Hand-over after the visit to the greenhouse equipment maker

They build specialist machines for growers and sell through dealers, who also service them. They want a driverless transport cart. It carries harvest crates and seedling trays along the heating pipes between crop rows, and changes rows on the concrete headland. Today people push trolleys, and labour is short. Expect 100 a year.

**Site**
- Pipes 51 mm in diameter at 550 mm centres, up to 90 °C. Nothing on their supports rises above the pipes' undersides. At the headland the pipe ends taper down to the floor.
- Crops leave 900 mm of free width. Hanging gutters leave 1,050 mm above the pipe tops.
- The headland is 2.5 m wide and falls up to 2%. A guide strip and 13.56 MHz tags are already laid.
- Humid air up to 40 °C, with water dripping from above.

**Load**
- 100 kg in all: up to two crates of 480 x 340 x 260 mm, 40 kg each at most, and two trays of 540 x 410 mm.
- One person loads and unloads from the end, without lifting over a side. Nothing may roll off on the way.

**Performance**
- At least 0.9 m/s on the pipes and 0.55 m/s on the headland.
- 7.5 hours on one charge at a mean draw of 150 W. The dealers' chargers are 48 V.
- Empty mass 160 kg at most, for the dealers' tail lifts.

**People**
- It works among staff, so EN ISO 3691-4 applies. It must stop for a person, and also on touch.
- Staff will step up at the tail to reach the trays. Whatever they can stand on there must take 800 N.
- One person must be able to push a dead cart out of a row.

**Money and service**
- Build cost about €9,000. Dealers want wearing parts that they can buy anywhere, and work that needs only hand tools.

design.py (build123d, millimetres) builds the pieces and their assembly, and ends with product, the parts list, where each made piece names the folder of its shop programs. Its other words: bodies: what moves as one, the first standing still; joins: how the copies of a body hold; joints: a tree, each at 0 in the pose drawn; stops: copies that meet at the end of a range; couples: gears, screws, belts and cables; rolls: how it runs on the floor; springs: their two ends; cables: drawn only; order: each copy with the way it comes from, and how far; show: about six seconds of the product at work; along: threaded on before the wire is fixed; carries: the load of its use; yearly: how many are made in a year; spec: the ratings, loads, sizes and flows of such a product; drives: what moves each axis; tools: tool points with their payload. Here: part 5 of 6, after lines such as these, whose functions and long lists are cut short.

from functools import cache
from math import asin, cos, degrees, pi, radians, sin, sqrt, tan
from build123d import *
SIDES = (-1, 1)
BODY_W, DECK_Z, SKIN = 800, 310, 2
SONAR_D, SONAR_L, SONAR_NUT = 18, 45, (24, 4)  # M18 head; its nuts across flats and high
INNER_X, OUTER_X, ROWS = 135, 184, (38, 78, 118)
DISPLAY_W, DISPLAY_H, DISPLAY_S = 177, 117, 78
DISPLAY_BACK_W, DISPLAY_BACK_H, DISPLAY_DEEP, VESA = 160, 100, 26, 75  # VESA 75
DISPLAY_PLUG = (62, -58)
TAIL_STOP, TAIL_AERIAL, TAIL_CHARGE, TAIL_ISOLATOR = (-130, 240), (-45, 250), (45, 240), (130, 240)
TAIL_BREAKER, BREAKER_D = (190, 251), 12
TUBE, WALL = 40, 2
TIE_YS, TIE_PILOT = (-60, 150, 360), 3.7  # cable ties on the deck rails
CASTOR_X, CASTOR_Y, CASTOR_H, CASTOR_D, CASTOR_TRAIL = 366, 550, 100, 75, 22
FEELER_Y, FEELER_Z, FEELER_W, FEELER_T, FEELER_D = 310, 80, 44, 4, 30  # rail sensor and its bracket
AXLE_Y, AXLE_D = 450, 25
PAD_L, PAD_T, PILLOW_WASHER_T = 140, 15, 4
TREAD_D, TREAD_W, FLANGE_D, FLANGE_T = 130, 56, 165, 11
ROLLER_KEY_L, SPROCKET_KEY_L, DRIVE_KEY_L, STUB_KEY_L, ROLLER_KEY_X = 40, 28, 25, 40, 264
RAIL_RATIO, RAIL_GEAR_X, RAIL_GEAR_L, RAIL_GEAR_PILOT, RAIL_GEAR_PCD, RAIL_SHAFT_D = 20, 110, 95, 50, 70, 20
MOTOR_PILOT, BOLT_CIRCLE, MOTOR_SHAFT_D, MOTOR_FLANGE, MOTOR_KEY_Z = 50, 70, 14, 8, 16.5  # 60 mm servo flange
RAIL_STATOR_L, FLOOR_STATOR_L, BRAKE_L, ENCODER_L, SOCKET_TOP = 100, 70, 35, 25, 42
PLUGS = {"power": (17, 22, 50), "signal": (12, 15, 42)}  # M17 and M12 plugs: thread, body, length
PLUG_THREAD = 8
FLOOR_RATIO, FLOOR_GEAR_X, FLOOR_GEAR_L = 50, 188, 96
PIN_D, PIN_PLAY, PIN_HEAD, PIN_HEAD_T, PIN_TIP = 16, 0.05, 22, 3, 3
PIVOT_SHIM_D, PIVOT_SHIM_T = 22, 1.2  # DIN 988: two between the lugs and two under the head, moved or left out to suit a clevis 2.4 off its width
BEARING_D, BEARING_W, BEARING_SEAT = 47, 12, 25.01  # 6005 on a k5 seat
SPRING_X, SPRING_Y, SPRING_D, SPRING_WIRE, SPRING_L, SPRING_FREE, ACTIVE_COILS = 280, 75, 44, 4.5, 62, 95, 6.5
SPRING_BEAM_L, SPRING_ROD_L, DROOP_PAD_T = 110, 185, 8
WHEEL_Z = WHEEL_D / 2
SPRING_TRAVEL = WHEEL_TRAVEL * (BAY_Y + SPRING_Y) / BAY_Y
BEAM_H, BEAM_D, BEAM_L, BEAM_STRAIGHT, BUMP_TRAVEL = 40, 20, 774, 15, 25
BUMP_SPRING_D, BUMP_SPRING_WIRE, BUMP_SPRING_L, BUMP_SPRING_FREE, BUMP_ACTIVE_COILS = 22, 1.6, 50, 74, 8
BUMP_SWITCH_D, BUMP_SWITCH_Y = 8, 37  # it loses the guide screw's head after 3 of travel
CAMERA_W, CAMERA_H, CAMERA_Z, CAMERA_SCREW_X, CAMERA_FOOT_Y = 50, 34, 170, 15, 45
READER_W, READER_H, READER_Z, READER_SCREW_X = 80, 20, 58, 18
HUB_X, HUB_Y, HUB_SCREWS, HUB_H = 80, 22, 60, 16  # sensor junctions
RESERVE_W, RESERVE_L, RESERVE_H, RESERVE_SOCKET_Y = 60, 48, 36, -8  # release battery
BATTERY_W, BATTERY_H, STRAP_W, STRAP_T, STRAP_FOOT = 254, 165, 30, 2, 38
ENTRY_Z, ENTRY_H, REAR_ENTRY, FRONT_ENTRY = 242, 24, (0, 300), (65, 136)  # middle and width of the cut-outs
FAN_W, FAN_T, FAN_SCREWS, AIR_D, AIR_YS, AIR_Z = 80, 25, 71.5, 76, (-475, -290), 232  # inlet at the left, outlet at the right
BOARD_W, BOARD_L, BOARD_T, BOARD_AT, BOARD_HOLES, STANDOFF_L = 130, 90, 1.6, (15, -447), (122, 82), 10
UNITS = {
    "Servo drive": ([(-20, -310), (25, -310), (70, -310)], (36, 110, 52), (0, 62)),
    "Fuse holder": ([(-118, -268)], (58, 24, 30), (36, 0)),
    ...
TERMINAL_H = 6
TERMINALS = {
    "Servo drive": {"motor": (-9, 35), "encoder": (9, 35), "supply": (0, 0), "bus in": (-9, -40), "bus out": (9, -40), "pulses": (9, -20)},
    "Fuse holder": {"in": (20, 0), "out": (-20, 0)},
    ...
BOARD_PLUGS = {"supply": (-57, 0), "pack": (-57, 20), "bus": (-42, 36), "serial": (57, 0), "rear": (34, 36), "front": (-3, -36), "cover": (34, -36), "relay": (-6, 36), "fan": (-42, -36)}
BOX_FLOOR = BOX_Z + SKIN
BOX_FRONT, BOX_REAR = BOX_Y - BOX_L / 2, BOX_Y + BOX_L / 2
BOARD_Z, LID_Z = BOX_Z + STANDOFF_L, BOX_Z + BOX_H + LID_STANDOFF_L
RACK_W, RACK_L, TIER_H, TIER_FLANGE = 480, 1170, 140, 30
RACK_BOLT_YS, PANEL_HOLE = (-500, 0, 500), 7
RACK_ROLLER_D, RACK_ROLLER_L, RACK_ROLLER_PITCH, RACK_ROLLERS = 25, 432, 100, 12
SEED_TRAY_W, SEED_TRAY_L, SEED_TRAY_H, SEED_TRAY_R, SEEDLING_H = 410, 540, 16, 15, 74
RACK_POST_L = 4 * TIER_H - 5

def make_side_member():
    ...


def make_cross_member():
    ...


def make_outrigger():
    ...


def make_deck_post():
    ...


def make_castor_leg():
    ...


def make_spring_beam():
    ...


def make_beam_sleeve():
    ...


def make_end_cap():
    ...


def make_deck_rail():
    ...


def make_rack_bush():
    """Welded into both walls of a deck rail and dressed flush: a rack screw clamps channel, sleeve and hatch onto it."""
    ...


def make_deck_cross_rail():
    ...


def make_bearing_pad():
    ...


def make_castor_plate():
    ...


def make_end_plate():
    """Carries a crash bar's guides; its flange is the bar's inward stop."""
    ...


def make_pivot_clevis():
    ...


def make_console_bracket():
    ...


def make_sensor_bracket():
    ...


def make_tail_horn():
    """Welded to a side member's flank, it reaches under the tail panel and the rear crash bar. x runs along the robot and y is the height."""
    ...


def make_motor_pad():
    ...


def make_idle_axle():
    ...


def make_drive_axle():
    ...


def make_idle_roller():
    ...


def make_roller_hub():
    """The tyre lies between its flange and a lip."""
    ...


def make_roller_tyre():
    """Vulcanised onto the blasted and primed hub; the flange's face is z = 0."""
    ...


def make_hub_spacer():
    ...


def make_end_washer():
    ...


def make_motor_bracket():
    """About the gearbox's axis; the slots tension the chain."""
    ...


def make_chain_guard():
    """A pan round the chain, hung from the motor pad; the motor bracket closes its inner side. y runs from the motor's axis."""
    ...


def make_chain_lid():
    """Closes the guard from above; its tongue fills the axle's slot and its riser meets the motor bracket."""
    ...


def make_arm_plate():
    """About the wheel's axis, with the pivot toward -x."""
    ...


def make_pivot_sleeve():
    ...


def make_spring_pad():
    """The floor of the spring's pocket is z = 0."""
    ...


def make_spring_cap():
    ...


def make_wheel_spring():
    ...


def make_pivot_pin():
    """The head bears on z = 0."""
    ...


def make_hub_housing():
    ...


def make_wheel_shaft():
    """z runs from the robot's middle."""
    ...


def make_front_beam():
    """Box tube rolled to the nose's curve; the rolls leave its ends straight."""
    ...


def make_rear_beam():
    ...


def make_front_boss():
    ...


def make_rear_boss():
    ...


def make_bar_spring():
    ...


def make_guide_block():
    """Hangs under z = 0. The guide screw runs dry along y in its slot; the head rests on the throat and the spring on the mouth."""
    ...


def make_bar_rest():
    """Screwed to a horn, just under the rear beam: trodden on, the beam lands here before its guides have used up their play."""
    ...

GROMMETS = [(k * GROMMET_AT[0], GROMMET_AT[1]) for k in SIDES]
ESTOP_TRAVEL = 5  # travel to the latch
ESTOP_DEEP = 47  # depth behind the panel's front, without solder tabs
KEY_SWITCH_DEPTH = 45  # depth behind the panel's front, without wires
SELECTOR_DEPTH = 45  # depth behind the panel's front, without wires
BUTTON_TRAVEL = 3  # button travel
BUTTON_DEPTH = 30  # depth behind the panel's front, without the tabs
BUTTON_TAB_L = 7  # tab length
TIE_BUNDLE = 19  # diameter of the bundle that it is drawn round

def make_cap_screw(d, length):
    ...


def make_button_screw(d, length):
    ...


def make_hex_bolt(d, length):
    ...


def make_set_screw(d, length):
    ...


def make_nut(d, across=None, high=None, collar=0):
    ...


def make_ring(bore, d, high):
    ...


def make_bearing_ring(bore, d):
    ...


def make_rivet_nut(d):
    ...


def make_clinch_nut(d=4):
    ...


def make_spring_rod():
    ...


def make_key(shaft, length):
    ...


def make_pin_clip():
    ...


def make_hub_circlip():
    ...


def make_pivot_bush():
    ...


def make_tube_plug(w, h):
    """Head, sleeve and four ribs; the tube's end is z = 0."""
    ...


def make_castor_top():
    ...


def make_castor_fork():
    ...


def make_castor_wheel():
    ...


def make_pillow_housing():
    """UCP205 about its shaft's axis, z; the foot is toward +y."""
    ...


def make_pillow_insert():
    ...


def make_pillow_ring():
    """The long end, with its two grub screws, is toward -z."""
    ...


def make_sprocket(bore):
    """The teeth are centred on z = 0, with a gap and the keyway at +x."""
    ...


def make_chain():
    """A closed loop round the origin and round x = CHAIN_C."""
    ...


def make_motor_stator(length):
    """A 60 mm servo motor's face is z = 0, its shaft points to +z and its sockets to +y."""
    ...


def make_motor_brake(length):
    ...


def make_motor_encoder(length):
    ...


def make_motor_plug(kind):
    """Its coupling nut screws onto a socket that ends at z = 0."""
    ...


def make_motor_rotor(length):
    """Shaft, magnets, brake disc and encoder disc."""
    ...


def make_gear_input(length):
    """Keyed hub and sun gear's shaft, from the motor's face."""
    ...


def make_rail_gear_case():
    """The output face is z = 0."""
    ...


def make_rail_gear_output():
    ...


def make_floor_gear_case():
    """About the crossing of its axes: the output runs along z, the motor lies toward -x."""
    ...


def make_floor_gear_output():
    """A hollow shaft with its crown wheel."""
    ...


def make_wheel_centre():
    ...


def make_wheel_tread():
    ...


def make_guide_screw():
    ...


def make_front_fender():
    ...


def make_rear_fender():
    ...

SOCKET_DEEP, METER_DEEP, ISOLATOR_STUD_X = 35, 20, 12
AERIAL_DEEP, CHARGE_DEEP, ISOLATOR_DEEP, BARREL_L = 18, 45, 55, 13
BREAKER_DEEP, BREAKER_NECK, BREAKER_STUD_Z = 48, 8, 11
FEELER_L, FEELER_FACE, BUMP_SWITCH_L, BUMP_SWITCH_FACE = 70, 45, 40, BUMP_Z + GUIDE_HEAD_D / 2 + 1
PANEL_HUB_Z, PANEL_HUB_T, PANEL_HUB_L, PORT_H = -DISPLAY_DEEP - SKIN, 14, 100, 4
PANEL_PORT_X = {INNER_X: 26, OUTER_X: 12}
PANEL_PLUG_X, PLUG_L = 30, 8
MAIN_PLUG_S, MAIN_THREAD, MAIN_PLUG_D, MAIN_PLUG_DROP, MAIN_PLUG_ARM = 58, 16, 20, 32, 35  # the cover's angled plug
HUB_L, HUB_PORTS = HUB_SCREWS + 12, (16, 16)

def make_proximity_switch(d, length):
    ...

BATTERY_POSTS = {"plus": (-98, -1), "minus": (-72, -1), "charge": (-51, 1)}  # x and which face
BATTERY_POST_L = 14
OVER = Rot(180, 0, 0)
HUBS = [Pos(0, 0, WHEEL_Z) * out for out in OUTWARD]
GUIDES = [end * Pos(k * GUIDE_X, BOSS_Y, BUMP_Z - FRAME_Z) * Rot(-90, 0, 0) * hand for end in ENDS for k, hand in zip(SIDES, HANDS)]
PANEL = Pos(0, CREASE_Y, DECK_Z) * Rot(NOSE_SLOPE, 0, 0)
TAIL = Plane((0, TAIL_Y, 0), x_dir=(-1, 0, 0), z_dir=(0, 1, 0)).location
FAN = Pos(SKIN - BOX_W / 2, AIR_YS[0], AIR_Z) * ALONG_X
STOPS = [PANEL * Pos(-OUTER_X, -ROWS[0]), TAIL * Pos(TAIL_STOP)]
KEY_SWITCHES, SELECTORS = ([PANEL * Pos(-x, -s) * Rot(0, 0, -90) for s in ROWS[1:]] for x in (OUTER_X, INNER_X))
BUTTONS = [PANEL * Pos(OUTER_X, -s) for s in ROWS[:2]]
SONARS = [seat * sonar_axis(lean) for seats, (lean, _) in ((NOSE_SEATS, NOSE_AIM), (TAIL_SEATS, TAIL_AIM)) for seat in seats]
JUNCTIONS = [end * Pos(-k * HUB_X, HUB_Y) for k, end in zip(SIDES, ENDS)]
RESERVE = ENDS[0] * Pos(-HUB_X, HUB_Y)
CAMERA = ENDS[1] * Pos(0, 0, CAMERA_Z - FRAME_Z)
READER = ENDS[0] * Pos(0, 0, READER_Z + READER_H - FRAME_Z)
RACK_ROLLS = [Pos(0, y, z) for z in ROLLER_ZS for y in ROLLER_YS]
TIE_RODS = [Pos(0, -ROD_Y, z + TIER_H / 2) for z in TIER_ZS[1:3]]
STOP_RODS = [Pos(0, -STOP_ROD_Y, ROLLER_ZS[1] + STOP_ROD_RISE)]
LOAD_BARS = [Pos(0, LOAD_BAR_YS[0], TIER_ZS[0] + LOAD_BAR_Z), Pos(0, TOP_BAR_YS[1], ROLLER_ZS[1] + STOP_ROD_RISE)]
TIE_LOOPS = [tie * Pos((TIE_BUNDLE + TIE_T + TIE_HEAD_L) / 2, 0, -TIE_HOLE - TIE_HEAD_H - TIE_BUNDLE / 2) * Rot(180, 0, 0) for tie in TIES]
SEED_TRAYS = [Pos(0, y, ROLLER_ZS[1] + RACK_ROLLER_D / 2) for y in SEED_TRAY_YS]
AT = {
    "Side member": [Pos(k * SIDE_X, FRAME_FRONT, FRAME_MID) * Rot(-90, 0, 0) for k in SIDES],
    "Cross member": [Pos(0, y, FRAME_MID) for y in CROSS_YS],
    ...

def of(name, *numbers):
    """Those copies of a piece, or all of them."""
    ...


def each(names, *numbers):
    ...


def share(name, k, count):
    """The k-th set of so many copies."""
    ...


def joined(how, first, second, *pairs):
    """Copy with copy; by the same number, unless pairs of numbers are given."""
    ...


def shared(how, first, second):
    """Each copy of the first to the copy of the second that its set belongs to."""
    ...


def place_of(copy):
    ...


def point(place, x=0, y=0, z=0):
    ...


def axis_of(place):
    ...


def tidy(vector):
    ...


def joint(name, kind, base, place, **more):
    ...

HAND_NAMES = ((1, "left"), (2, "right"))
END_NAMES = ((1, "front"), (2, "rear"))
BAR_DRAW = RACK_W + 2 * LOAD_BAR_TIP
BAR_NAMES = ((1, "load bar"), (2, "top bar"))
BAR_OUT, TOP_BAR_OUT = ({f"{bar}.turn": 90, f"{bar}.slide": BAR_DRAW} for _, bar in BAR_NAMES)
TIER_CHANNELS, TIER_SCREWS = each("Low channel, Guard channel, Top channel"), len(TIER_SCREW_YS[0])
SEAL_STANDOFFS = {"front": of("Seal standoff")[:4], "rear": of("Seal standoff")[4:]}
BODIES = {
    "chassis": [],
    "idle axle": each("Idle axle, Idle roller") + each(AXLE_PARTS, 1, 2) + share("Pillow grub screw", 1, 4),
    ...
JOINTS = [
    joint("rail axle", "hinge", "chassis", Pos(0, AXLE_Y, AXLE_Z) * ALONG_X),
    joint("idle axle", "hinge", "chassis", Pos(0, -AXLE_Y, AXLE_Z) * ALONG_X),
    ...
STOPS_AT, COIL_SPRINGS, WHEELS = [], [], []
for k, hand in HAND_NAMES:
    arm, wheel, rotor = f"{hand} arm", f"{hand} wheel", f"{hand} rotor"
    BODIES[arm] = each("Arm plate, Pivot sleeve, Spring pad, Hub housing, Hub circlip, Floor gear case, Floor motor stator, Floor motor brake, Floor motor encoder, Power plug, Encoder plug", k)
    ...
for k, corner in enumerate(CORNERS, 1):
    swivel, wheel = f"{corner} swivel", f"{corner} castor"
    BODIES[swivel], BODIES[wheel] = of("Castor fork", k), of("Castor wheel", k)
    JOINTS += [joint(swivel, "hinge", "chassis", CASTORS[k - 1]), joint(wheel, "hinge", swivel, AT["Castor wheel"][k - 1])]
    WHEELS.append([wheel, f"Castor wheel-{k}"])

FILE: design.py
for k, end in END_NAMES:
    bar, stop, guides = f"{end} crash bar", f"{end} stop button", (2 * k - 1, 2 * k)
    BODIES[bar] = each("{0} beam, {0} fender, {0} boss".format(end.title())) + each("Guide screw, Beam plug", *guides)
    BODIES[stop] = of("Stop head", k)
    JOINTS += [joint(bar, "slide", "chassis", GUIDES[2 * k - 1], range=[0, BUMP_TRAVEL]), joint(stop, "slide", "chassis", STOPS[k - 1] * OVER, range=[0, ESTOP_TRAVEL])]
    STOPS_AT += [{"joint": bar, "at": at, "between": [f"Guide screw-{2 * k}", other]} for at, other in ((0, f"Guide block-{2 * k}"), (BUMP_TRAVEL, f"End plate-{k}"))]
    COIL_SPRINGS += [{"copy": f"Bar spring-{g}", "from": ["chassis", tidy(point(GUIDES[g - 1], z=BUMP_SPRING_L))], "to": [bar, tidy(GUIDES[g - 1].position)]} for g in guides]

for k, row in ((1, "upper"), (2, "lower")):
    BODIES |= {f"{row} key": of("Key switch lock", k), f"{row} selector": of("Selector handle", k), f"{row} button": of("Button cap", k)}
    JOINTS += [joint(f"{row} {name}", "hinge", "chassis", places[k - 1], range=[-90, 0]) for name, places in (("key", KEY_SWITCHES), ("selector", SELECTORS))]
    JOINTS.append(joint(f"{row} button", "slide", "chassis", BUTTONS[k - 1] * OVER, range=[0, BUTTON_TRAVEL]))

for k, end, first in ((2, "rear", {}), (1, "front", {"rear seedlings": RACK_L})):  # with the top bar drawn, the trays roll off at the tail
    BODIES[f"{end} seedlings"] = each("Seedling tray, Seedlings", k)
    JOINTS.append(joint(f"{end} seedlings", "slide", "chassis", SEED_TRAYS[k - 1] * Rot(-90, 0, 0), range=[0, RACK_L], after=TOP_BAR_OUT | first, loose=True))

for k, place in enumerate(AT["Rack roller"], 1):
    BODIES[f"rack roller {k}"] = of("Rack roller", k)
    JOINTS.append(joint(f"rack roller {k}", "hinge", "chassis", place))

JOINS = [
    # Frame, arms, crash bars and rack feet: MIG fillets
    *joined("weld", "Cross member", "Side member", *[(a, b) for a in (1, 2, 3, 4) for b in (1, 2)]),
    *shared("weld", "Outrigger", "Side member"),
    *joined("weld", "Outrigger", "End cap"),
    *joined("weld", "Side member", "End cap", (1, 8), (2, 7)),
    *joined("weld", "Spring beam", "Side member"),
    *shared("weld", "Deck post", "Side member"),
    *shared("weld", "Deck post", "Deck rail"),
    *joined("weld", "Deck cross rail", "Deck rail", (1, 1), (1, 2), (2, 1), (2, 2)),
    *joined("weld", "Bearing pad", "Side member", (1, 1), (2, 2), (3, 1), (4, 2)),
    *joined("weld", "Castor leg", "Outrigger", (1, 1), (2, 4), (3, 3), (4, 6)),
    *joined("weld", "Castor plate", "Castor leg"),
    *joined("weld", "End plate", "Side member", (1, 1), (1, 2), (2, 1), (2, 2)),
    *joined("weld", "Pivot clevis", "Outrigger", (1, 2), (2, 5)),
    *joined("weld", "Console bracket", "Side member"),
    *joined("weld", "Sensor bracket", "Side member"),
    *joined("weld", "Tail horn", "Side member"),
    *joined("weld", "Motor pad", "Side member", (1, 2)),
    *joined("weld", "Pivot sleeve", "Arm plate"),
    *joined("weld", "Spring pad", "Arm plate"),
    *shared("weld", "Front boss", "Front beam"),
    *shared("weld", "Rear boss", "Rear beam"),
    *shared("weld", "Rack post", "Rack foot"),
    *shared("weld", "Foot sleeve", "Rack foot"),  # the sleeves' ends are dressed flush
    *joined("weld", "Beam sleeve", "Spring beam"),
    *shared("weld", "Rack bush", "Deck rail"),
    # Cover and electrics box: TIG corner seams, the box's all round and tight
    *[[f"Box {part}-1", "Electrics box-1", "weld"] for part in ("front", "rear", "rim")],
    *[[f"Box {end}-1", "Box rim-1", "weld"] for _, end in END_NAMES],
    ["Nose panel-1", "Cover shell-1", "weld"],
    ["Nose skirt-1", "Cover shell-1", "weld"],
    ["Nose skirt-1", "Nose panel-1", "weld"],
    *shared("weld", "Nose head bracket", "Nose skirt"),
    *shared("weld", "Tail head bracket", "Tail panel"),
    # Rivet nuts are set in the coated frame
    *joined("crimp", "Strap rivet nut", "Cross member", (1, 2), (2, 3)),
    *joined("crimp", "Tray rivet nut", "Cross member", *[(k + 1, k // 2 + 1) for k in range(6)]),
    *joined("crimp", "Tail rivet nut", "Deck cross rail", (1, 2), (2, 2)),
    *joined("press", "Tube plug", "Side member", (1, 1), (2, 2)),
    *joined("press", "Tube plug", "Spring beam", (3, 1), (4, 2), (5, 1), (6, 2)),
    *joined("press", "Beam plug", "Front beam", (1, 1), (2, 1)),
    *joined("press", "Beam plug", "Rear beam", (3, 1), (4, 1)),
    *shared("press", "Pivot bush", "Pivot sleeve"),  # sold oversize for an H7 bore and drawn as fitted
    *shared("press", "Hub bearing inner", "Wheel shaft"),
    *joined("press", "Bump stop", "Spring rod"),  # both rubbers are pushed onto the rod, and grip its thread
    *joined("press", "Droop stop", "Spring rod"),
    *[join for name in ("Unit clinch nut", "Filter clinch nut", "Board standoff") for join in shared("press", name, "Electrics box")],
    *[[standoff, f"Box {end}-1", "press"] for end, standoffs in SEAL_STANDOFFS.items() for standoff in standoffs],
    *shared("press", "Guard clinch nut", "Chain guard"),
    *shared("press", "Lid standoff", "Box rim"),
    *shared("press", "Grommet", "Belly tray"),  # its grooved rim buttons into the sheet
    *[[nut, channel, "press"] for k, channel in enumerate(TIER_CHANNELS[:6], 1) for nut in share("Tier nut", k, TIER_SCREWS)],
    *joined("press", "Bar pin", "Load bar"),  # sold oversize and drawn as fitted
    *shared("press", "Display clinch nut", "Display bracket"),
    *shared("snap", "Voltmeter", "Nose panel"),
    *joined("press", "Key switch contacts", "Key switch body"),  # a latch in the carrier holds it on the barrel
    *joined("press", "Selector contacts", "Selector body"),  # latched likewise
    *joined("glue", "Voltmeter window", "Voltmeter"),  # by the meter's maker
    *shared("glue", "Battery cushion", "Battery strap"),
    *joined("glue", "Lid gasket", "Box lid"),
    *joined("overmould", "Roller tyre", "Roller hub"),
    *joined("glue", "Front fender", "Front beam"),
    *joined("glue", "Rear fender", "Rear beam"),
]


# ---------------------------------------------------------------- Order of assembly

# Every screw and plain nut of the running gear and the crash bars goes in with medium threadlocker.
# The rack screws take 10 N m. The chain is greased; the crash bars' guides run dry.
LEFT, RIGHT, FRONT, REAR, ABOVE, BELOW = (-1, 0, 0), (1, 0, 0), (0, -1, 0), (0, 1, 0), (0, 0, 1), (0, 0, -1)


def put(copies, way=None, travel=30):
    return [{"put": copies, "from": tidy(way), "travel": travel} if way else {"put": copies}]


def fit(copies, travel=30, way=1):
    """Each goes in along its own axis; those that lie alike go in together."""
    lots = {}
    for copy in copies:
        lots.setdefault(tuple(tidy(axis_of(place_of(copy)) * way)), []).append(copy)
    return [step for direction, lot in lots.items() for step in put(lot, direction, travel)]


def by_way(copies, *moves):
    """For what goes in round a corner: the moves from its place outward."""
    return [{"put": copies, "path": [tidy(move) for move in moves]}]


def group(name, steps, way=None, travel=30):
    return [{"group": name, "steps": steps}, *put([f"@{name}"], way, travel)]


def panel_fittings(front, k, contacts=False):
    """A fitting goes through its panel from outside; its nut and contacts follow from behind."""
    name = front.split(", ")[0].removesuffix(" body")
    behind_panel = -axis_of(place_of(each(front, k)[0]))
    steps = fit(each(front, k), 60) + put(of(f"{name} nut", k), behind_panel, 50)
    return steps + (put(of(f"{name} contacts", k), behind_panel, 15) if contacts else [])


def sonar(k):
    """The front nut is held between bracket and wall, and the head is screwed through it from behind."""
    back, aside = -axis_of(SONARS[k - 1]), point(SONARS[k - 1], 1) - SONARS[k - 1].position
    return put(of("Ultrasonic head nut", k), aside) + put(of("Ultrasonic head", k), back) + put(of("Ultrasonic head nut", len(SONARS) + k), back)


def frame():
    steps = put(of("Side member", 1)) + put(of("Cross member"), RIGHT) + put(of("Side member", 2), RIGHT) + fit(of("Outrigger")) + fit(of("End cap"))
    steps += put(each("Bearing pad, End plate, Castor leg, Pivot clevis"), BELOW) + put(of("Castor plate"), BELOW)
    steps += put(each("Sensor bracket, Console bracket, Tail horn", 1), LEFT) + put(each("Sensor bracket, Console bracket, Tail horn", 2), RIGHT)
    steps += put(each("Motor pad, Spring beam, Deck post"), ABOVE) + fit(of("Beam sleeve"), 45)
    for k, hand in HAND_NAMES:
        steps += group(f"{hand} deck rail", put(of("Deck rail", k)) + fit(share("Rack bush", k, len(RACK_BOLT_YS))), ABOVE)
    return steps + put(of("Deck cross rail"), ABOVE) + fit(each("Strap rivet nut, Tray rivet nut, Tail rivet nut, Tube plug"), 20)


def axle(k):
    ends, rear = (2 * k - 1, 2 * k), k == 2
    steps = put(of("Drive axle" if rear else "Idle axle"))
    if rear:
        steps += fit(of("Axle sprocket key"), 10) + put(of("Axle sprocket"), RIGHT, 180) + fit(of("Sprocket set screw", 1), 12)
    for end in ends:
        steps += fit(each("Pillow block, Pillow insert, Pillow ring", end), 100) + fit(share("Pillow grub screw", end, 2), 20)
    steps += fit(of("Hub spacer", *ends), 70) + fit(of("Hub key", *ends), 10)
    if rear:
        for side, hand in HAND_NAMES:  # each hub comes from the mould with its tyre on
            steps += group(f"{hand} roller", put(of("Roller hub", side)) + fit(of("Roller tyre", side), 60), axis_of(AT["Roller hub"][side - 1]), 60)
    else:
        steps += fit(of("Idle roller"), 60)
    return steps + fit(of("End washer", *ends), 40) + fit(of("End screw", *ends), 60)


def motor(name, k, screws):
    parts = each(f"{name} motor stator, {name} motor rotor, {name} motor brake, {name} motor encoder", k)
    keyed = group(f"motor {screws}", put(parts) + fit(of("Motor key", screws), 10), -axis_of(place_of(parts[0])), 35)
    return keyed + fit(share("Motor screw", screws, 4), 20)


def rail_drive():
    steps = put(of("Motor bracket")) + put(each("Rail gear case, Rail gear output, Rail gear input"), LEFT, 45) + fit(of("Rail gear screw"), 20)
    return steps + motor("Rail", 1, 3) + fit(of("Motor sprocket key"), 10) + put(of("Motor sprocket"), RIGHT, 35) + fit(of("Sprocket set screw", 2), 12)


def floor_drive(k):
    out, hand = axis_of(HUBS[k - 1]), HAND_NAMES[k - 1][1]
    bearings = [each("Hub bearing inner, Hub bearing outer", b) for b in (2 * k - 1, 2 * k)]
    shaft = put(of("Wheel shaft", k)) + put(bearings[0], -out, 75) + put(bearings[1], out, 75) + fit(of("Stub key", k), 10)
    steps = put(of("Arm plate", k)) + put(of("Pivot sleeve", k), out, 15) + put(of("Spring pad", k), out) + fit(share("Pivot bush", k, 2), 20)
    steps += put(of("Hub housing", k), out) + put(each("Floor gear case, Floor gear output, Floor gear input", k), -out) + fit(share("Housing screw", k, 4), 30)
    steps += group(f"{hand} wheel shaft", shaft, out, 130) + put(of("Hub circlip", k), out, 60) + motor("Floor", k, k)
    steps += put(of("Hub spacer", 4 + k), out, 60) + fit(of("Hub key", 4 + k), 10) + put(each("Wheel centre, Wheel tread", k), out, 55)
    return steps + fit(of("End washer", 4 + k)) + fit(of("End screw", 4 + k))


def spring_rods():
    steps = []
    for k, hand in HAND_NAMES:
        rod = put(of("Spring rod", k)) + put(of("Rod lower nut", k), ABOVE, 65) + put(of("Preload nut", k), BELOW, 125)
        rod += put(of("Spring cap", k), BELOW, 120) + put(of("Bump stop", k), BELOW, 115)
        steps += group(f"{hand} spring rod", rod, BELOW, 100) + fit(of("Rod upper nut", k), 15) + put(of("Wheel spring", k), BELOW, 115)
    return steps


def crash_bar(k):
    end, guides, inward = END_NAMES[k - 1][1].title(), (2 * k - 1, 2 * k), axis_of(GUIDES[2 * k - 1])
    steps = put(of(f"{end} beam")) + put(of(f"{end} boss"), inward) + fit(of("Beam plug", *guides), 15) + put(of(f"{end} fender"), -inward)
    return steps + put(of("Bar spring", *guides), inward) + put(of("Guide block", *guides), inward) + put(of("Guide screw", *guides), inward, 140)


def electrics():
    steps = put(of("Electrics box")) + fit(each("Unit clinch nut, Filter clinch nut"), 5) + fit(of("Board standoff"), 12, -1)
    for end, way in (("front", FRONT), ("rear", REAR)):
        steps += group(f"box {end}", put(of(f"Box {end}")) + fit(SEAL_STANDOFFS[end], 10, -1), way)
    steps += put(of("Box rim"), ABOVE) + fit(of("Lid standoff"), 10, -1)
    for k in range(1, 5):
        steps += put(each("Mount stud, Mount rubber, Mount plate", k), BELOW)
    steps += fit(of("Mount washer"), 20) + fit(share("Mount nut", 1, 4), 20) + put(each(", ".join(UNITS)) + of("Controller board"), ABOVE, 135) + fit(each("Unit screw, Board screw"), 12)
    steps += put(each("Fan frame, Fan rotor"), ABOVE, 100) + fit(of("Filter base"), 10) + fit(each("Fan screw, Filter screw"), 15)
    return steps + fit(of("Filter mat"), 10) + fit(of("Filter lid"), 12)


def shut_box():
    """The leads go in through the open cut-outs, plugs and all; then the seals' halves close round them."""
    steps = [step for name, inward in (("Front seal", REAR), ("Rear seal", FRONT)) for k in (1, 2) for step in put(of(name, k), inward, 10)]
    steps += fit(of("Seal clamp"), 10) + fit(of("Seal screw"), 12)
    return steps + group("lid", put(of("Box lid")) + put(of("Lid gasket"), BELOW), ABOVE) + fit(of("Lid screw"), 12)


def tail():
    steps = put(of("Tail panel")) + put(of("Tail head bracket"), FRONT) + panel_fittings("Stop body, Stop head", 2, True) + panel_fittings("Isolator body, Isolator knob", 1, True)
    steps += put(of("Breaker body"), FRONT) + fit(of("Breaker boot"))
    return steps + panel_fittings("Charge socket", 1) + panel_fittings("Aerial", 1) + sonar(3) + sonar(4)


def cover():
    out = axis_of(PANEL)
    steps = put(of("Cover shell")) + put(of("Nose skirt"), FRONT) + put(of("Nose head bracket"), REAR) + put(of("Nose panel"), out)
    steps += group("display bracket", put(of("Display bracket")) + fit(of("Display clinch nut"), 5), -out) + fit(of("Display screw"), 12)
    steps += put(each("Display, Display glass"), out, 40) + put(of("Panel junction"), -out) + fit(of("Display back screw"), 25) + put(of("Cover plug"), -out, 12)
    steps += panel_fittings("Stop body, Stop head", 1, True)
    for k in (1, 2):
        steps += panel_fittings("Key switch body, Key switch lock", k, True) + panel_fittings("Selector body, Selector handle", k, True)
        steps += panel_fittings("Button body, Button cap", k) + sonar(k) + fit(each("Voltmeter, Voltmeter window", k))
    return steps + [step for k in (1, 2, 3) for step in panel_fittings("Service socket", k)]


def tier(level, rods, rollers=()):
    """Its two sides are screwed to its rollers and rods; then it goes down over the posts."""
    channels, count = TIER_CHANNELS[2 * level : 2 * level + 2], 2 * TIER_SCREWS
    screws = [f"Spindle screw-{k + side}" for side in (0, len(RACK_ROLLS)) for k in rollers]
    screws += [f"Rod screw-{k + side}" for side in (0, len(TIE_RODS + STOP_RODS)) for k in rods]
    steps = put(channels[:1]) + [step for k in rods for step in put([each("Tie rod, Stop rod")[k - 1]], RIGHT, 35)]
    steps += [step for k in rollers for step in put(each("Roller spindle, Rack roller", k), RIGHT, 35)]
    steps += put(channels[1:], RIGHT, 35) + fit(screws, 15) + (fit(share("Tier nut", level + 1, count), 5) if level < 3 else [])
    steps = group(f"tier {level + 1}", steps, ABOVE, RACK_POST_L - level * TIER_H + 10)
    return steps + fit(share("Tier screw", level, count) if level else of("Rack screw"), TIER_H + 62)


def load_bar(k, name):
    turn = {"at": tidy(LOAD_BARS[k - 1].position), "axis": list(RIGHT), "angle": 90}
    return [{"group": name, "steps": put(of("Load bar", k)) + fit(of("Bar pin", k))}, {"put": [f"@{name}"], "from": list(RIGHT), "travel": BAR_DRAW, "turn": turn}]


UNDER_TAIL = (0, 0, 60), (0, -60, 0), (0, 0, 150)
ORDER = [
    *frame(),
    *[step for k in range(1, 5) for step in put(each("Castor top, Castor fork, Castor wheel", k), BELOW)],
    *[step for k, side in enumerate(SIDES) for step in by_way([f"Castor screw-{4 * c + 2 * k + j}" for c in range(4) for j in (1, 2)], (0, 0, -14), (side * 20, 0, 0), (0, 0, -CASTOR_H))],
    *put(of("Belly tray"), BELOW),
    *fit(each("Tray screw, Grommet"), 20),
    *group("idle axle set", axle(1), BELOW, 60),
    *group("drive axle set", axle(2), BELOW, 60),
    *fit(of("Pillow washer"), 10),
    *fit(of("Pillow bolt"), 35),
    {"group": "rail drive", "steps": rail_drive()},
    *by_way(["@rail drive"], (0, 0, 5), (-45, 0, 0), (0, 0, 260)),
    *fit(of("Bracket washer"), 10),
    *fit(of("Bracket bolt"), 20),
    {"put": of("Chain"), "in_place": "threaded"},  # closed by its connecting link
    *group("guard", put(of("Chain guard")) + fit(of("Guard clinch nut"), 5), BELOW, 140),
    *fit(of("Guard screw"), 12),
    *put(of("Chain lid"), ABOVE, 215),
    *fit(of("Chain lid screw"), 12),
    *spring_rods(),
    *[step for k, hand in HAND_NAMES for step in group(f"{hand} floor drive", floor_drive(k), BELOW, 110)],
    *put(share("Pivot shim", 1, 4), BELOW),
    *fit(share("Pivot shim", 3, 2), 10),
    *fit(share("Pivot shim", 4, 2), 10),
    *fit(of("Pivot pin"), 100),
    *put(of("Pin clip"), BELOW, 20),
    *fit(each("Power plug, Encoder plug"), 12),
    *put(of("Droop stop"), BELOW, 30),
    *fit(of("Droop washer"), 20),
    *fit(of("Droop nut"), 20),
    *group("tail", tail(), REAR, 70),
    *fit(of("Cover screw", 7, 8) + of("Tail screw"), 20),
    *group("front crash bar set", crash_bar(1), BELOW, 60),
    {"group": "rear crash bar set", "steps": crash_bar(2)},
    *by_way(["@rear crash bar set"], (0, BUMP_TRAVEL, 0), (0, 0, -60)),
    *fit(of("Block screw"), 40),
    *put(of("Bar rest"), BELOW),
    *fit(of("Rest screw"), 15),
    *fit(of("Bar switch"), 15),
    *fit(of("Bar switch nut"), 35),
    *fit(of("Rail sensor"), 75, -1),
    *fit(of("Rail sensor nut"), 45),
    *fit(each("Sensor junction, Release battery", 1), 20),
    *by_way(of("Sensor junction", 2), *UNDER_TAIL),
    *fit(each("Junction screw, Release battery screw"), 22),
    {"group": "camera", "steps": put(of("Camera bracket")) + put(of("Camera"), REAR) + fit(of("Camera screw"), 10)},
    *by_way(["@camera"], *UNDER_TAIL),
    *fit(of("Camera bracket screw"), 10),
    *put(of("Camera hood"), BELOW),
    *group("reader", put(of("Reader bracket")) + put(of("Tag reader"), BELOW) + fit(of("Reader screw"), 12), BELOW),
    *fit(of("Hood screw"), 10),
    *group("electrics", electrics(), ABOVE, 200),
    *fit(share("Mount nut", 2, 4), 20),
    *[step for k, way in ((1, RIGHT), (2, LEFT)) for step in put(share("Cable tie", k, len(TIE_YS)), way)],
    *fit(of("Tie screw"), 12),
    *put(of("Battery"), ABOVE, 180),
    *shut_box(),
    *group("strap", put(of("Battery strap")) + put(of("Battery cushion"), BELOW), ABOVE, 125),
    *fit(of("Strap screw"), 22),
    *group("cover", cover(), ABOVE, 210),
    *fit(of("Cover screw", 1, 2, 3, 4, 5, 6) + of("Nose screw"), 12),
    *[step for k, side in enumerate(SIDES, 1) for step in by_way(share("Cover shim", k, 3), (0, 0, 40), (-side * 30, 0, 0), (0, -100, 0), (0, 0, -DECK_Z))],
    *put(of("Deck hatch"), ABOVE),
    *[step for k, hand in HAND_NAMES for step in group(f"{hand} rack foot", put(of("Rack foot", k)) + fit(share("Foot sleeve", k, 3), 45) + put(share("Rack post", k, 2), ABOVE), ABOVE)],
    *tier(0, (), range(1, RACK_ROLLERS + 1)),
    *tier(1, (1,)),
    *tier(2, (2,)),
    *tier(3, (3,), range(RACK_ROLLERS + 1, 2 * RACK_ROLLERS + 1)),
    *put(of("Crate"), REAR, RACK_L),
    *[step for k in (1, 2) for step in put(each("Seedling tray, Seedlings", k), REAR, RACK_L)],
    *[step for k, bar in BAR_NAMES for step in load_bar(k, bar)],
]


# ---------------------------------------------------------------- Cables


def cable(d, colour, *way, starts_on="chassis"):
    """Straight runs between the corners of its way, bent at three and a half diameters."""
    way = [Vector(p) for p in way]
    heads = [(b - a).normalized() for a, b in zip(way, way[1:])]
    through = [(way[0], heads[0])]
    for corner, before, after in zip(way[1:], heads, heads[1:]):
        back = 3.5 * d * tan(radians(before.get_angle(after)) / 2)
        through += [(corner - before * back, before), (corner + after * back, after)]
    through.append((way[-1], heads[-1]))
    return {"d": d, "finish": f"{colour} rubber", "through": [["chassis" if k else starts_on, tidy(p), tidy(head)] for k, (p, head) in enumerate(through)]}


def terminal(name, label, k=0):
    spots, (_, _, high), _ = UNITS[name]
    return Vector(*spots[k], BOX_FLOOR + high + TERMINAL_H) + Vector(TERMINALS[name][label])


def plug(label):
    return Vector(*BOARD_AT, BOARD_Z + BOARD_T) + Vector(BOARD_PLUGS[label])


def level(p, z):
    return Vector(p.X, p.Y, z)


def drop(p, z=ENTRY_Z):
    """Along at the height z, and down onto a terminal."""
    return level(p, z), p


def jumper(d, colour, a, b, z):
    return cable(d, colour, a, level(a, z), *drop(b, z))


def port(k, i, j):
    """A socket of the front (0) or rear (1) junction: column -1 or 1, row 0 to 3 from the front."""
    return JUNCTIONS[k].position + Vector(i * HUB_PORTS[0] / 2, (j - 1.5) * HUB_PORTS[1], HUB_H + PORT_H)


def battery_post(label):
    x, k = BATTERY_POSTS[label]
    return Vector(x, k * (BATTERY_W / 2 + BATTERY_POST_L), ENTRY_Z)


def into_box(name, label, k=0, y=BOX_REAR + 22):
    """Square through an entry seal and down onto a terminal."""
    end = terminal(name, label, k)
    return (end.X, y, ENTRY_Z), *drop(end)


def plug_ends(k):
    """Where the leads leave the power and the encoder plug of a motor."""
    return [point(AT[name][k], z=PLUGS[kind][2] - PLUG_THREAD) for name, kind in (("Power plug", "power"), ("Encoder plug", "signal"))]


def floor_motor_cables(k):
    """Inward from the arm, and up through a grommet in the belly tray."""
    side, arm, drive, (x, y) = SIDES[k], f"{HAND_NAMES[k][1]} arm", 2 * k, GROMMETS[k]
    power, encoder = plug_ends(k)
    return [
        cable(7, "orange", power, (x, power.Y, WHEEL_Z), (x, power.Y, 160), *into_box("Servo drive", "motor", drive, power.Y), starts_on=arm),
        cable(5, "green", encoder, encoder - Vector(side * 8, 0), (x, y - 5, WHEEL_Z), (x, y - 5, 160), *into_box("Servo drive", "encoder", drive, y - 5), starts_on=arm),
    ]


def panel_cable(x, s, deep):
    socket, layer = Vector(PANEL_PORT_X[abs(x)] * x / abs(x), -s, PANEL_HUB_Z - PANEL_HUB_T - PORT_H), -61 if abs(x) == INNER_X else -70
    return cable(3.5, "grey", *[point(PANEL, *p) for p in ((x, -s, -deep), (x, -s, layer), *drop(socket, layer))])


def panel_plug(i, j, out=0):
    return point(PANEL, i * PANEL_PLUG_X, j * (PANEL_HUB_L / 2 + PLUG_L + out) - DISPLAY_S, PANEL_HUB_Z - PANEL_HUB_T / 2)


def from_tail(spot, deep, shift=0, rise=0):
    return point(TAIL, spot[0] + shift, spot[1] + rise, -deep)


def from_sonar(k):
    """Straight out of the head's back."""
    return [point(AT["Ultrasonic head"][k], z=-SONAR_L - run) for run in (0, 25)]


def tied(side, d, turn, first):
    """Forward through the ties on a deck rail from the tie `first`, at an angle round the bundle: 0 is inward, 90 up."""
    middle = TIE_LOOPS[len(TIE_YS) * (side > 0)].position
    spot = middle + Vector(-side * cos(radians(turn)), 0, sin(radians(turn))) * ((TIE_BUNDLE - d) / 2 - 0.1)
    return [(spot.X, y, spot.Z) for y in (TIE_YS[first] + 35, TIE_YS[0] - 25)]


PANEL_DEEPS = {
    -OUTER_X: (ESTOP_DEEP, KEY_SWITCH_DEPTH, KEY_SWITCH_DEPTH),
    -INNER_X: (METER_DEEP, SELECTOR_DEPTH, SELECTOR_DEPTH),
    INNER_X: (METER_DEEP, SOCKET_DEEP, SOCKET_DEEP),
    OUTER_X: (BUTTON_DEPTH + BUTTON_TAB_L, BUTTON_DEPTH + BUTTON_TAB_L, SOCKET_DEEP),
}
BAR_SWITCH_TOPS = [point(place, z=BUMP_SWITCH_L) for place in AT["Bar switch"]]
FEELER_TOPS = [point(place, z=FEELER_L) for place in AT["Rail sensor"]]
TRUNKS = [point(place, 0, HUB_L / 2 + PLUG_L, HUB_H / 2) for place in JUNCTIONS]
RAIL_POWER, RAIL_ENCODER = plug_ends(2)
COVER_LEAD = point(AT["Cover plug"][0], MAIN_PLUG_ARM, 0, -MAIN_PLUG_DROP)

# 48 V rail: battery, 30 Ah, 60 A -> 60 A fuse -> 40 A breaker -> isolator -> contactor -> distribution block, all in 6 mm2 -> three servo drives, each by a short twisted pair of 2.5 mm2.
#   An overload trips the breaker, which is reset from outside at the tail; the fuse in the box blows only on a short in the lead to it.
#   220 ohm across the contactor keep the drives' capacitors charged, so that it closes without inrush.
#   Rail motor 11 A, 31 A peak; each floor motor 6 A, 11 A peak. Each orange cable holds three phases and the brake's pair, each green one the encoder.
#   Pack voltage: converter's input -> self-resetting 1 A fuse -> board -> 4.7 kilohm -> left voltmeter. The right one shows the release battery.
# 24 V rail: converter, tapped ahead of the contactor, 4 A -> controller board -> safety relay, fan, all sensors, the drives' logic, and the release battery's charger.
# 12 V rail: converter, 4 A -> computer -> display, and the camera by USB. The aerial goes to the computer.
# Safety relay, inputs: both stop buttons in series, on two channels; the two outputs of each crash bar switch, and each ultrasonic head's field, on inputs of their own;
#   the three encoders, by the drives' pulse leads; the contactor's mirror contact; the upper steel button (reset); the lower key; the charge socket's pilot contact.
#   Outputs: the contactor's coil, and by the bus cable both safe-torque-off channels of each drive and the brakes' only running supply (0.3 A each). A stop drops all of them.
# Fields: each is 0.9 m long. They stay within 415 of the middle and 120 over the pipes, and cross 160 ahead of the front fender and 130 behind the rear one.
#   When one is taken the board brakes at 1 m/s2 to 0.15 m/s, in 0.61 m of the 0.73 that they reach beyond a fender. The relay watches that ramp, and trips only if it isn't kept.
# Creep latch: nothing sees the wedge between the fields, so the relay holds 0.15 m/s after every start, reset, turn and reversal and after every taken field,
#   until the encoders have counted 1 m straight on with both leading fields clear. Whatever stands in the wedge, or slips into it out of a field, is reached within that metre.
#   So a crash bar meets things at 0.15 m/s: 3 to switch, 8 of delay and 7 of braking take 18 of its 25. After a reset a pressed bar forbids only travel toward it.
# Recovery: the lower key lifts the three brakes from the release battery, with the main battery flat or isolated too, and bars the drives. The robot is then pushed by its rack.
# Board inputs: the ultrasonic heads' distances, two rail sensors, upper key, selectors and start button. The RFID reader and the drives hang on the CAN bus.
#   The rail sensors say that the robot is on the pipes; tags mark the rows' ends.
CABLES = [
    cable(6, "red", battery_post("plus"), *drop(terminal("Fuse holder", "in"))),
    cable(6, "black", battery_post("minus"), *drop(terminal("Distribution block", "minus"))),
    cable(6, "red", *[from_tail(TAIL_BREAKER, deep, rise=BREAKER_STUD_Z) for deep in (BREAKER_DEEP, 160)], *tied(-1, 6, 210, 2), (-175, -135, 250), *into_box("Fuse holder", "out")),
    cable(6, "red", *[from_tail(TAIL_BREAKER, deep, rise=-BREAKER_STUD_Z) for deep in (BREAKER_DEEP, 85)], *[from_tail(TAIL_ISOLATOR, deep, ISOLATOR_STUD_X) for deep in (85, ISOLATOR_DEEP)]),
    cable(6, "red", from_tail(TAIL_ISOLATOR, ISOLATOR_DEEP, -ISOLATOR_STUD_X), (-118, 570, 240), *tied(-1, 6, 330, 2), (-148, -135, 258), *into_box("Contactor", "in")),
    jumper(6, "red", terminal("Contactor", "out"), terminal("Distribution block", "plus"), 233),
    *[jumper(7, "black", terminal("Distribution block", k), terminal("Servo drive", "supply", k), 254 + 9 * k) for k in range(3)],
    jumper(3, "red", terminal("Contactor", "tap"), terminal("Converter", "plus"), 223),
    jumper(3, "black", terminal("Distribution block", "tap"), terminal("Converter", "minus"), 204),
    *[jumper(2.5, "red", terminal("Contactor", end), terminal("Precharge resistor", end), 220) for end in ("before", "behind")],
    jumper(2.5, "red", terminal("Converter", "sense"), terminal("Sense fuse", "in"), 200),
    jumper(2.5, "red", terminal("Sense fuse", "out"), plug("pack"), 196),
    jumper(4, "grey", terminal("Converter", "24 V"), plug("supply"), 206),
    jumper(4, "grey", terminal("Converter", "12 V"), terminal("Computer", "supply"), 255),
    cable(8, "black", from_tail(TAIL_CHARGE, CHARGE_DEEP, 6), (-51, 560, 240), (-51, 400, 215), (-51, 200, ENTRY_Z), battery_post("charge")),
    *floor_motor_cables(0),
    *floor_motor_cables(1),
    cable(7, "orange", *drop(RAIL_POWER, 284)[::-1], *tied(-1, 7, 90, 1), (-180, -160, 284), (-60, -160, 276), *into_box("Servo drive", "motor", 1, -170)),
    cable(5, "green", *drop(RAIL_ENCODER, 268)[::-1], (-95, 330, 268), (120, 260, 286), *tied(1, 5, 80, 1), (180, -150, 284), (100, -150, 276), *into_box("Servo drive", "encoder", 1, -170)),
    jumper(3.5, "violet", plug("bus"), terminal("Servo drive", "bus in", 0), 228),
    *[jumper(3.5, "violet", terminal("Servo drive", "bus out", k), terminal("Servo drive", "bus in", k + 1), 227) for k in (0, 1)],
    jumper(3.5, "grey", plug("serial"), terminal("Computer", "serial"), 231),
    *[jumper(3, "green", terminal("Servo drive", "pulses", k), terminal("Safety relay", k), 232) for k in range(3)],
    jumper(9, "yellow", plug("relay"), terminal("Safety relay", "loops"), 258),
    *[jumper(4, "yellow", terminal("Safety relay", end), terminal("Contactor", end), z) for end, z in (("coil", 254), ("mirror", 263))],
    cable(3, "black", point(FAN, -28, -34, FAN_T), point(FAN, -28, -34, 60), *drop(plug("fan"), AIR_Z - 34)),
    cable(3, "black", from_tail(TAIL_AERIAL, AERIAL_DEEP), (45, 600, 250), (170, 500, 268), *tied(1, 3, 225, 2), (170, -140, 255), *into_box("Computer", "aerial")),
    # Rear junction and camera
    cable(9, "grey", TRUNKS[1], (HUB_X, 495, TRUNKS[1].Z), (HUB_X, 470, 265), *tied(1, 9, 330, 2), (145, -135, 255), (93, -180, ENTRY_Z), (93, -370, ENTRY_Z), *drop(plug("rear"))),
    *[jumper(3.5, "yellow", top, port(1, i, 0), 194) for top, i in zip(BAR_SWITCH_TOPS[2:], (1, -1))],
    *[cable(4, "grey", top, level(top, 202), (k * 240, 360, 202), (k * 240, 610, 202), *drop(port(1, k, 1), 202)) for k, top in zip(SIDES, FEELER_TOPS)],
    *[cable(3.5, "grey", *from_sonar(n), (k * 320, 590, 212), *drop(port(1, k, 2), 212)) for n, k in enumerate(SIDES, 2)],
    cable(4, "yellow", from_tail(TAIL_STOP, ESTOP_DEEP), from_tail(TAIL_STOP, 74), *drop(port(1, 1, 3), TAIL_STOP[1])),
    cable(3.5, "grey", from_tail(TAIL_CHARGE, CHARGE_DEEP, -7), from_tail(TAIL_CHARGE, 74, -7), *drop(port(1, -1, 3), TAIL_CHARGE[1])),
    cable(5, "black", point(CAMERA, CAMERA_W / 2 + PLUG_L), point(CAMERA, 60), (-60, 510, CAMERA_Z), (40, 510, 284), (185, 510, 284), *tied(1, 5, 160, 2), (185, -140, 262), *into_box("Computer", "camera", y=-180)),
    # Front junction
    cable(6, "grey", TRUNKS[0], (HUB_X, -578, TRUNKS[0].Z), (plug("front").X, -578, ENTRY_Z), *drop(plug("front"))),
    *[jumper(3.5, "yellow", top, port(0, i, 2), 194) for top, i in zip(BAR_SWITCH_TOPS[:2], SIDES)],
    jumper(4, "red", point(RESERVE, 0, RESERVE_SOCKET_Y, RESERVE_H + PORT_H), port(0, -1, 1), 202),
    cable(4, "violet", point(READER, 0, READER_W / 2 + PLUG_L, -READER_H / 2), (0, -590, READER_Z + READER_H / 2), (0, -590, 200), *drop(port(0, -1, 3), 200)),
    # Cover: its two leads have loops, so that it lifts by 150 before they are unplugged
    cable(9, "black", COVER_LEAD, (170, COVER_LEAD.Y, COVER_LEAD.Z), (170, -572, COVER_LEAD.Z), (plug("cover").X, -572, ENTRY_Z), *drop(plug("cover"))),
    cable(5, "black", point(PANEL, *DISPLAY_PLUG, -DISPLAY_DEEP - 6), point(PANEL, *DISPLAY_PLUG, -49), (62, -605, 248), (-120, -605, 248), (-120, -570, 268), (75, -565, 268), *into_box("Computer", "display", y=-560)),
    *[panel_cable(x, s, deep) for x, deeps in PANEL_DEEPS.items() for s, deep in zip(ROWS, deeps)],
    *[cable(3.5, "grey", *from_sonar(n), (k * 320, -705, 200), (k * 250, -745, 205), panel_plug(k, -1, 22), panel_plug(k, -1)) for n, k in enumerate(SIDES)],
]

RUN, TRAY_RUN = 700, SEED_TRAY_L / 2

def driven(way):
    """Rail rollers and floor wheels keep the same surface speed, as they do when the robot mounts the pipes."""
    return {"roll": way, **dict.fromkeys(("rail axle", "idle axle"), degrees(2 * way / TREAD_D))}


def unloaded(way, tier, *loads):
    """The load of the lower (0) or upper (1) tier rolls toward the tail."""
    return {**dict.fromkeys(loads, way), **{f"rack roller {tier * RACK_ROLLERS + k + 1}": -degrees(2 * way / RACK_ROLLER_D) for k in range(RACK_ROLLERS)}}


if __name__ == "__main__":
    assembly = Compound(children=[
        *[place * make_side_member() for place in AT["Side member"]],  # Side member
        *[place * make_cross_member() for place in AT["Cross member"]],  # Cross member
        *[place * make_outrigger() for place in AT["Outrigger"]],  # Outrigger
        *[place * make_end_cap() for place in AT["End cap"]],  # End cap
        *[place * make_spring_beam() for place in AT["Spring beam"]],  # Spring beam
        *[place * make_beam_sleeve() for place in AT["Beam sleeve"]],  # Beam sleeve
        *[place * make_deck_post() for place in AT["Deck post"]],  # Deck post
        *[place * make_deck_rail() for place in AT["Deck rail"]],  # Deck rail
        *[place * make_rack_bush() for place in AT["Rack bush"]],  # Rack bush
        *[place * make_deck_cross_rail() for place in AT["Deck cross rail"]],  # Deck cross rail
        *[place * make_bearing_pad() for place in AT["Bearing pad"]],  # Bearing pad
        *[place * make_castor_leg() for place in AT["Castor leg"]],  # Castor leg
        *[place * make_castor_plate() for place in AT["Castor plate"]],  # Castor plate
        *[place * make_end_plate() for place in AT["End plate"]],  # End plate
        *[place * make_pivot_clevis() for place in AT["Pivot clevis"]],  # Pivot clevis
        *[place * make_console_bracket() for place in AT["Console bracket"]],  # Console bracket
        *[place * make_sensor_bracket() for place in AT["Sensor bracket"]],  # Sensor bracket
        *[place * make_tail_horn() for place in AT["Tail horn"]],  # Tail horn
        *[place * make_motor_pad() for place in AT["Motor pad"]],  # Motor pad
        *[place * make_tube_plug(TUBE, TUBE) for place in AT["Tube plug"]],  # Tube plug
        *[place * make_rivet_nut(6) for place in AT["Strap rivet nut"]],  # Strap rivet nut
        *[place * make_rivet_nut(5) for place in AT["Tray rivet nut"]],  # Tray rivet nut
        *[place * make_rivet_nut(5) for place in AT["Tail rivet nut"]],  # Tail rivet nut
        *[place * make_castor_top() for place in AT["Castor top"]],  # Castor top
        *[place * make_castor_fork() for place in AT["Castor fork"]],  # Castor fork
        *[place * make_castor_wheel() for place in AT["Castor wheel"]],  # Castor wheel
        *[place * make_button_screw(8, 12) for place in AT["Castor screw"]],  # Castor screw
        *[place * make_idle_axle() for place in AT["Idle axle"]],  # Idle axle
        *[place * make_drive_axle() for place in AT["Drive axle"]],  # Drive axle
        *[place * make_pillow_housing() for place in AT["Pillow block"]],  # Pillow block
        *[place * make_pillow_insert() for place in AT["Pillow insert"]],  # Pillow insert
        *[place * make_pillow_ring() for place in AT["Pillow ring"]],  # Pillow ring
        *[place * make_set_screw(6, 5) for place in AT["Pillow grub screw"]],  # Pillow grub screw
        *[place * make_ring(10.5, 25, PILLOW_WASHER_T) for place in AT["Pillow washer"]],  # Pillow washer
        *[place * make_hex_bolt(10, 30) for place in AT["Pillow bolt"]],  # Pillow bolt
        *[place * make_hub_spacer() for place in AT["Hub spacer"]],  # Hub spacer
        *[place * make_key(AXLE_D, ROLLER_KEY_L) for place in AT["Hub key"]],  # Hub key
        *[place * make_idle_roller() for place in AT["Idle roller"]],  # Idle roller
        *[place * make_roller_hub() for place in AT["Roller hub"]],  # Roller hub
        *[place * make_roller_tyre() for place in AT["Roller tyre"]],  # Roller tyre
        *[place * make_end_washer() for place in AT["End washer"]],  # End washer
        *[place * make_cap_screw(10, 20) for place in AT["End screw"]],  # End screw
        *[place * make_sprocket(AXLE_D) for place in AT["Axle sprocket"]],  # Axle sprocket
        *[place * make_key(AXLE_D, SPROCKET_KEY_L) for place in AT["Axle sprocket key"]],  # Axle sprocket key
        *[place * make_sprocket(RAIL_SHAFT_D) for place in AT["Motor sprocket"]],  # Motor sprocket
        *[place * make_key(RAIL_SHAFT_D, SPROCKET_KEY_L) for place in AT["Motor sprocket key"]],  # Motor sprocket key
        *[place * make_set_screw(6, 8) for place in AT["Sprocket set screw"]],  # Sprocket set screw
        *[place * make_chain() for place in AT["Chain"]],  # Chain
        *[place * make_motor_bracket() for place in AT["Motor bracket"]],  # Motor bracket
        *[place * make_ring(8.4, 16, 1.6) for place in AT["Bracket washer"]],  # Bracket washer
        *[place * make_hex_bolt(8, 16) for place in AT["Bracket bolt"]],  # Bracket bolt
        *[place * make_rail_gear_case() for place in AT["Rail gear case"]],  # Rail gear case
        *[place * make_rail_gear_output() for place in AT["Rail gear output"]],  # Rail gear output
        *[place * make_gear_input(50) for place in AT["Rail gear input"]],  # Rail gear input
        *[place * make_cap_screw(6, 16) for place in AT["Rail gear screw"]],  # Rail gear screw
        *[place * make_motor_stator(RAIL_STATOR_L) for place in AT["Rail motor stator"]],  # Rail motor stator
        *[place * make_motor_rotor(RAIL_STATOR_L) for place in AT["Rail motor rotor"]],  # Rail motor rotor
        *[place * make_motor_brake(RAIL_STATOR_L) for place in AT["Rail motor brake"]],  # Rail motor brake
        *[place * make_motor_encoder(RAIL_STATOR_L) for place in AT["Rail motor encoder"]],  # Rail motor encoder
        *[place * make_cap_screw(5, 16) for place in AT["Motor screw"]],  # Motor screw
        *[place * make_motor_plug("power") for place in AT["Power plug"]],  # Power plug
        *[place * make_motor_plug("signal") for place in AT["Encoder plug"]],  # Encoder plug
        *[place * make_chain_guard() for place in AT["Chain guard"]],  # Chain guard
        *[place * make_button_screw(5, 10) for place in AT["Guard screw"]],  # Guard screw
        *[place * make_chain_lid() for place in AT["Chain lid"]],  # Chain lid
        *[place * make_clinch_nut() for place in AT["Guard clinch nut"]],  # Guard clinch nut
        *[place * make_button_screw(4, 8) for place in AT["Chain lid screw"]],  # Chain lid screw
        *[place * make_arm_plate() for place in AT["Arm plate"]],  # Arm plate
        *[place * make_pivot_sleeve() for place in AT["Pivot sleeve"]],  # Pivot sleeve
        *[place * make_pivot_bush() for place in AT["Pivot bush"]],  # Pivot bush
        *[place * make_ring(PIN_D, PIVOT_SHIM_D, PIVOT_SHIM_T) for place in AT["Pivot shim"]],  # Pivot shim
        *[place * make_pivot_pin() for place in AT["Pivot pin"]],  # Pivot pin
        *[place * make_pin_clip() for place in AT["Pin clip"]],  # Pin clip
        *[place * make_spring_pad() for place in AT["Spring pad"]],  # Spring pad
        *[place * make_hub_housing() for place in AT["Hub housing"]],  # Hub housing
        *[place * make_cap_screw(5, 25) for place in AT["Housing screw"]],  # Housing screw
        *[place * make_bearing_ring(AXLE_D, 32) for place in AT["Hub bearing inner"]],  # Hub bearing inner
        *[place * make_bearing_ring(32.1, BEARING_D) for place in AT["Hub bearing outer"]],  # Hub bearing outer
        *[place * make_hub_circlip() for place in AT["Hub circlip"]],  # Hub circlip
        *[place * make_wheel_shaft() for place in AT["Wheel shaft"]],  # Wheel shaft
        *[place * make_key(MOTOR_SHAFT_D, STUB_KEY_L) for place in AT["Stub key"]],  # Stub key
        *[place * make_key(MOTOR_SHAFT_D, DRIVE_KEY_L) for place in AT["Motor key"]],  # Motor key
        *[place * make_wheel_centre() for place in AT["Wheel centre"]],  # Wheel centre
        *[place * make_wheel_tread() for place in AT["Wheel tread"]],  # Wheel tread
        *[place * make_floor_gear_case() for place in AT["Floor gear case"]],  # Floor gear case
        *[place * make_floor_gear_output() for place in AT["Floor gear output"]],  # Floor gear output
        *[place * make_gear_input(FLOOR_GEAR_L - 14) for place in AT["Floor gear input"]],  # Floor gear input
        *[place * make_motor_stator(FLOOR_STATOR_L) for place in AT["Floor motor stator"]],  # Floor motor stator
        *[place * make_motor_rotor(FLOOR_STATOR_L) for place in AT["Floor motor rotor"]],  # Floor motor rotor
        *[place * make_motor_brake(FLOOR_STATOR_L) for place in AT["Floor motor brake"]],  # Floor motor brake
        *[place * make_motor_encoder(FLOOR_STATOR_L) for place in AT["Floor motor encoder"]],  # Floor motor encoder
        *[place * make_wheel_spring() for place in AT["Wheel spring"]],  # Wheel spring
        *[place * make_spring_cap() for place in AT["Spring cap"]],  # Spring cap
        *[place * make_spring_rod() for place in AT["Spring rod"]],  # Spring rod
        *[place * make_nut(10, collar=3) for place in AT["Preload nut"]],  # Preload nut
        *[place * make_nut(10, 16, 5) for place in AT["Rod lower nut"]],  # Rod lower nut
        *[place * make_nut(10) for place in AT["Rod upper nut"]],  # Rod upper nut
        *[place * make_ring(9, 32, SPRING_L - SPRING_TRAVEL) for place in AT["Bump stop"]],  # Bump stop
        *[place * make_ring(9, 30, DROOP_PAD_T) for place in AT["Droop stop"]],  # Droop stop
        *[place * make_ring(10.5, 30, 2.5) for place in AT["Droop washer"]],  # Droop washer
        *[place * make_nut(10, collar=3) for place in AT["Droop nut"]],  # Droop nut
        *[place * make_front_beam() for place in AT["Front beam"]],  # Front beam
        *[place * make_front_boss() for place in AT["Front boss"]],  # Front boss
        *[place * make_front_fender() for place in AT["Front fender"]],  # Front fender
        *[place * make_rear_beam() for place in AT["Rear beam"]],  # Rear beam
        *[place * make_rear_boss() for place in AT["Rear boss"]],  # Rear boss
        *[place * make_rear_fender() for place in AT["Rear fender"]],  # Rear fender
        *[place * make_tube_plug(BEAM_H, BEAM_D) for place in AT["Beam plug"]],  # Beam plug
        *[place * make_guide_screw() for place in AT["Guide screw"]],  # Guide screw
        *[place * make_bar_spring() for place in AT["Bar spring"]],  # Bar spring
        *[place * make_guide_block() for place in AT["Guide block"]],  # Guide block
        *[place * make_cap_screw(5, 35) for place in AT["Block screw"]],  # Block screw
        *[place * make_bar_rest() for place in AT["Bar rest"]],  # Bar rest
        *[place * make_button_screw(5, 12) for place in AT["Rest screw"]],  # Rest screw
        *[place * make_proximity_switch(BUMP_SWITCH_D, BUMP_SWITCH_L) for place in AT["Bar switch"]],  # Bar switch
        *[place * make_nut(8, 13, 4) for place in AT["Bar switch nut"]],  # Bar switch nut
        *[place * make_proximity_switch(FEELER_D, FEELER_L) for place in AT["Rail sensor"]],  # Rail sensor
        *[place * make_nut(FEELER_D, 36, 5) for place in AT["Rail sensor nut"]],  # Rail sensor nut
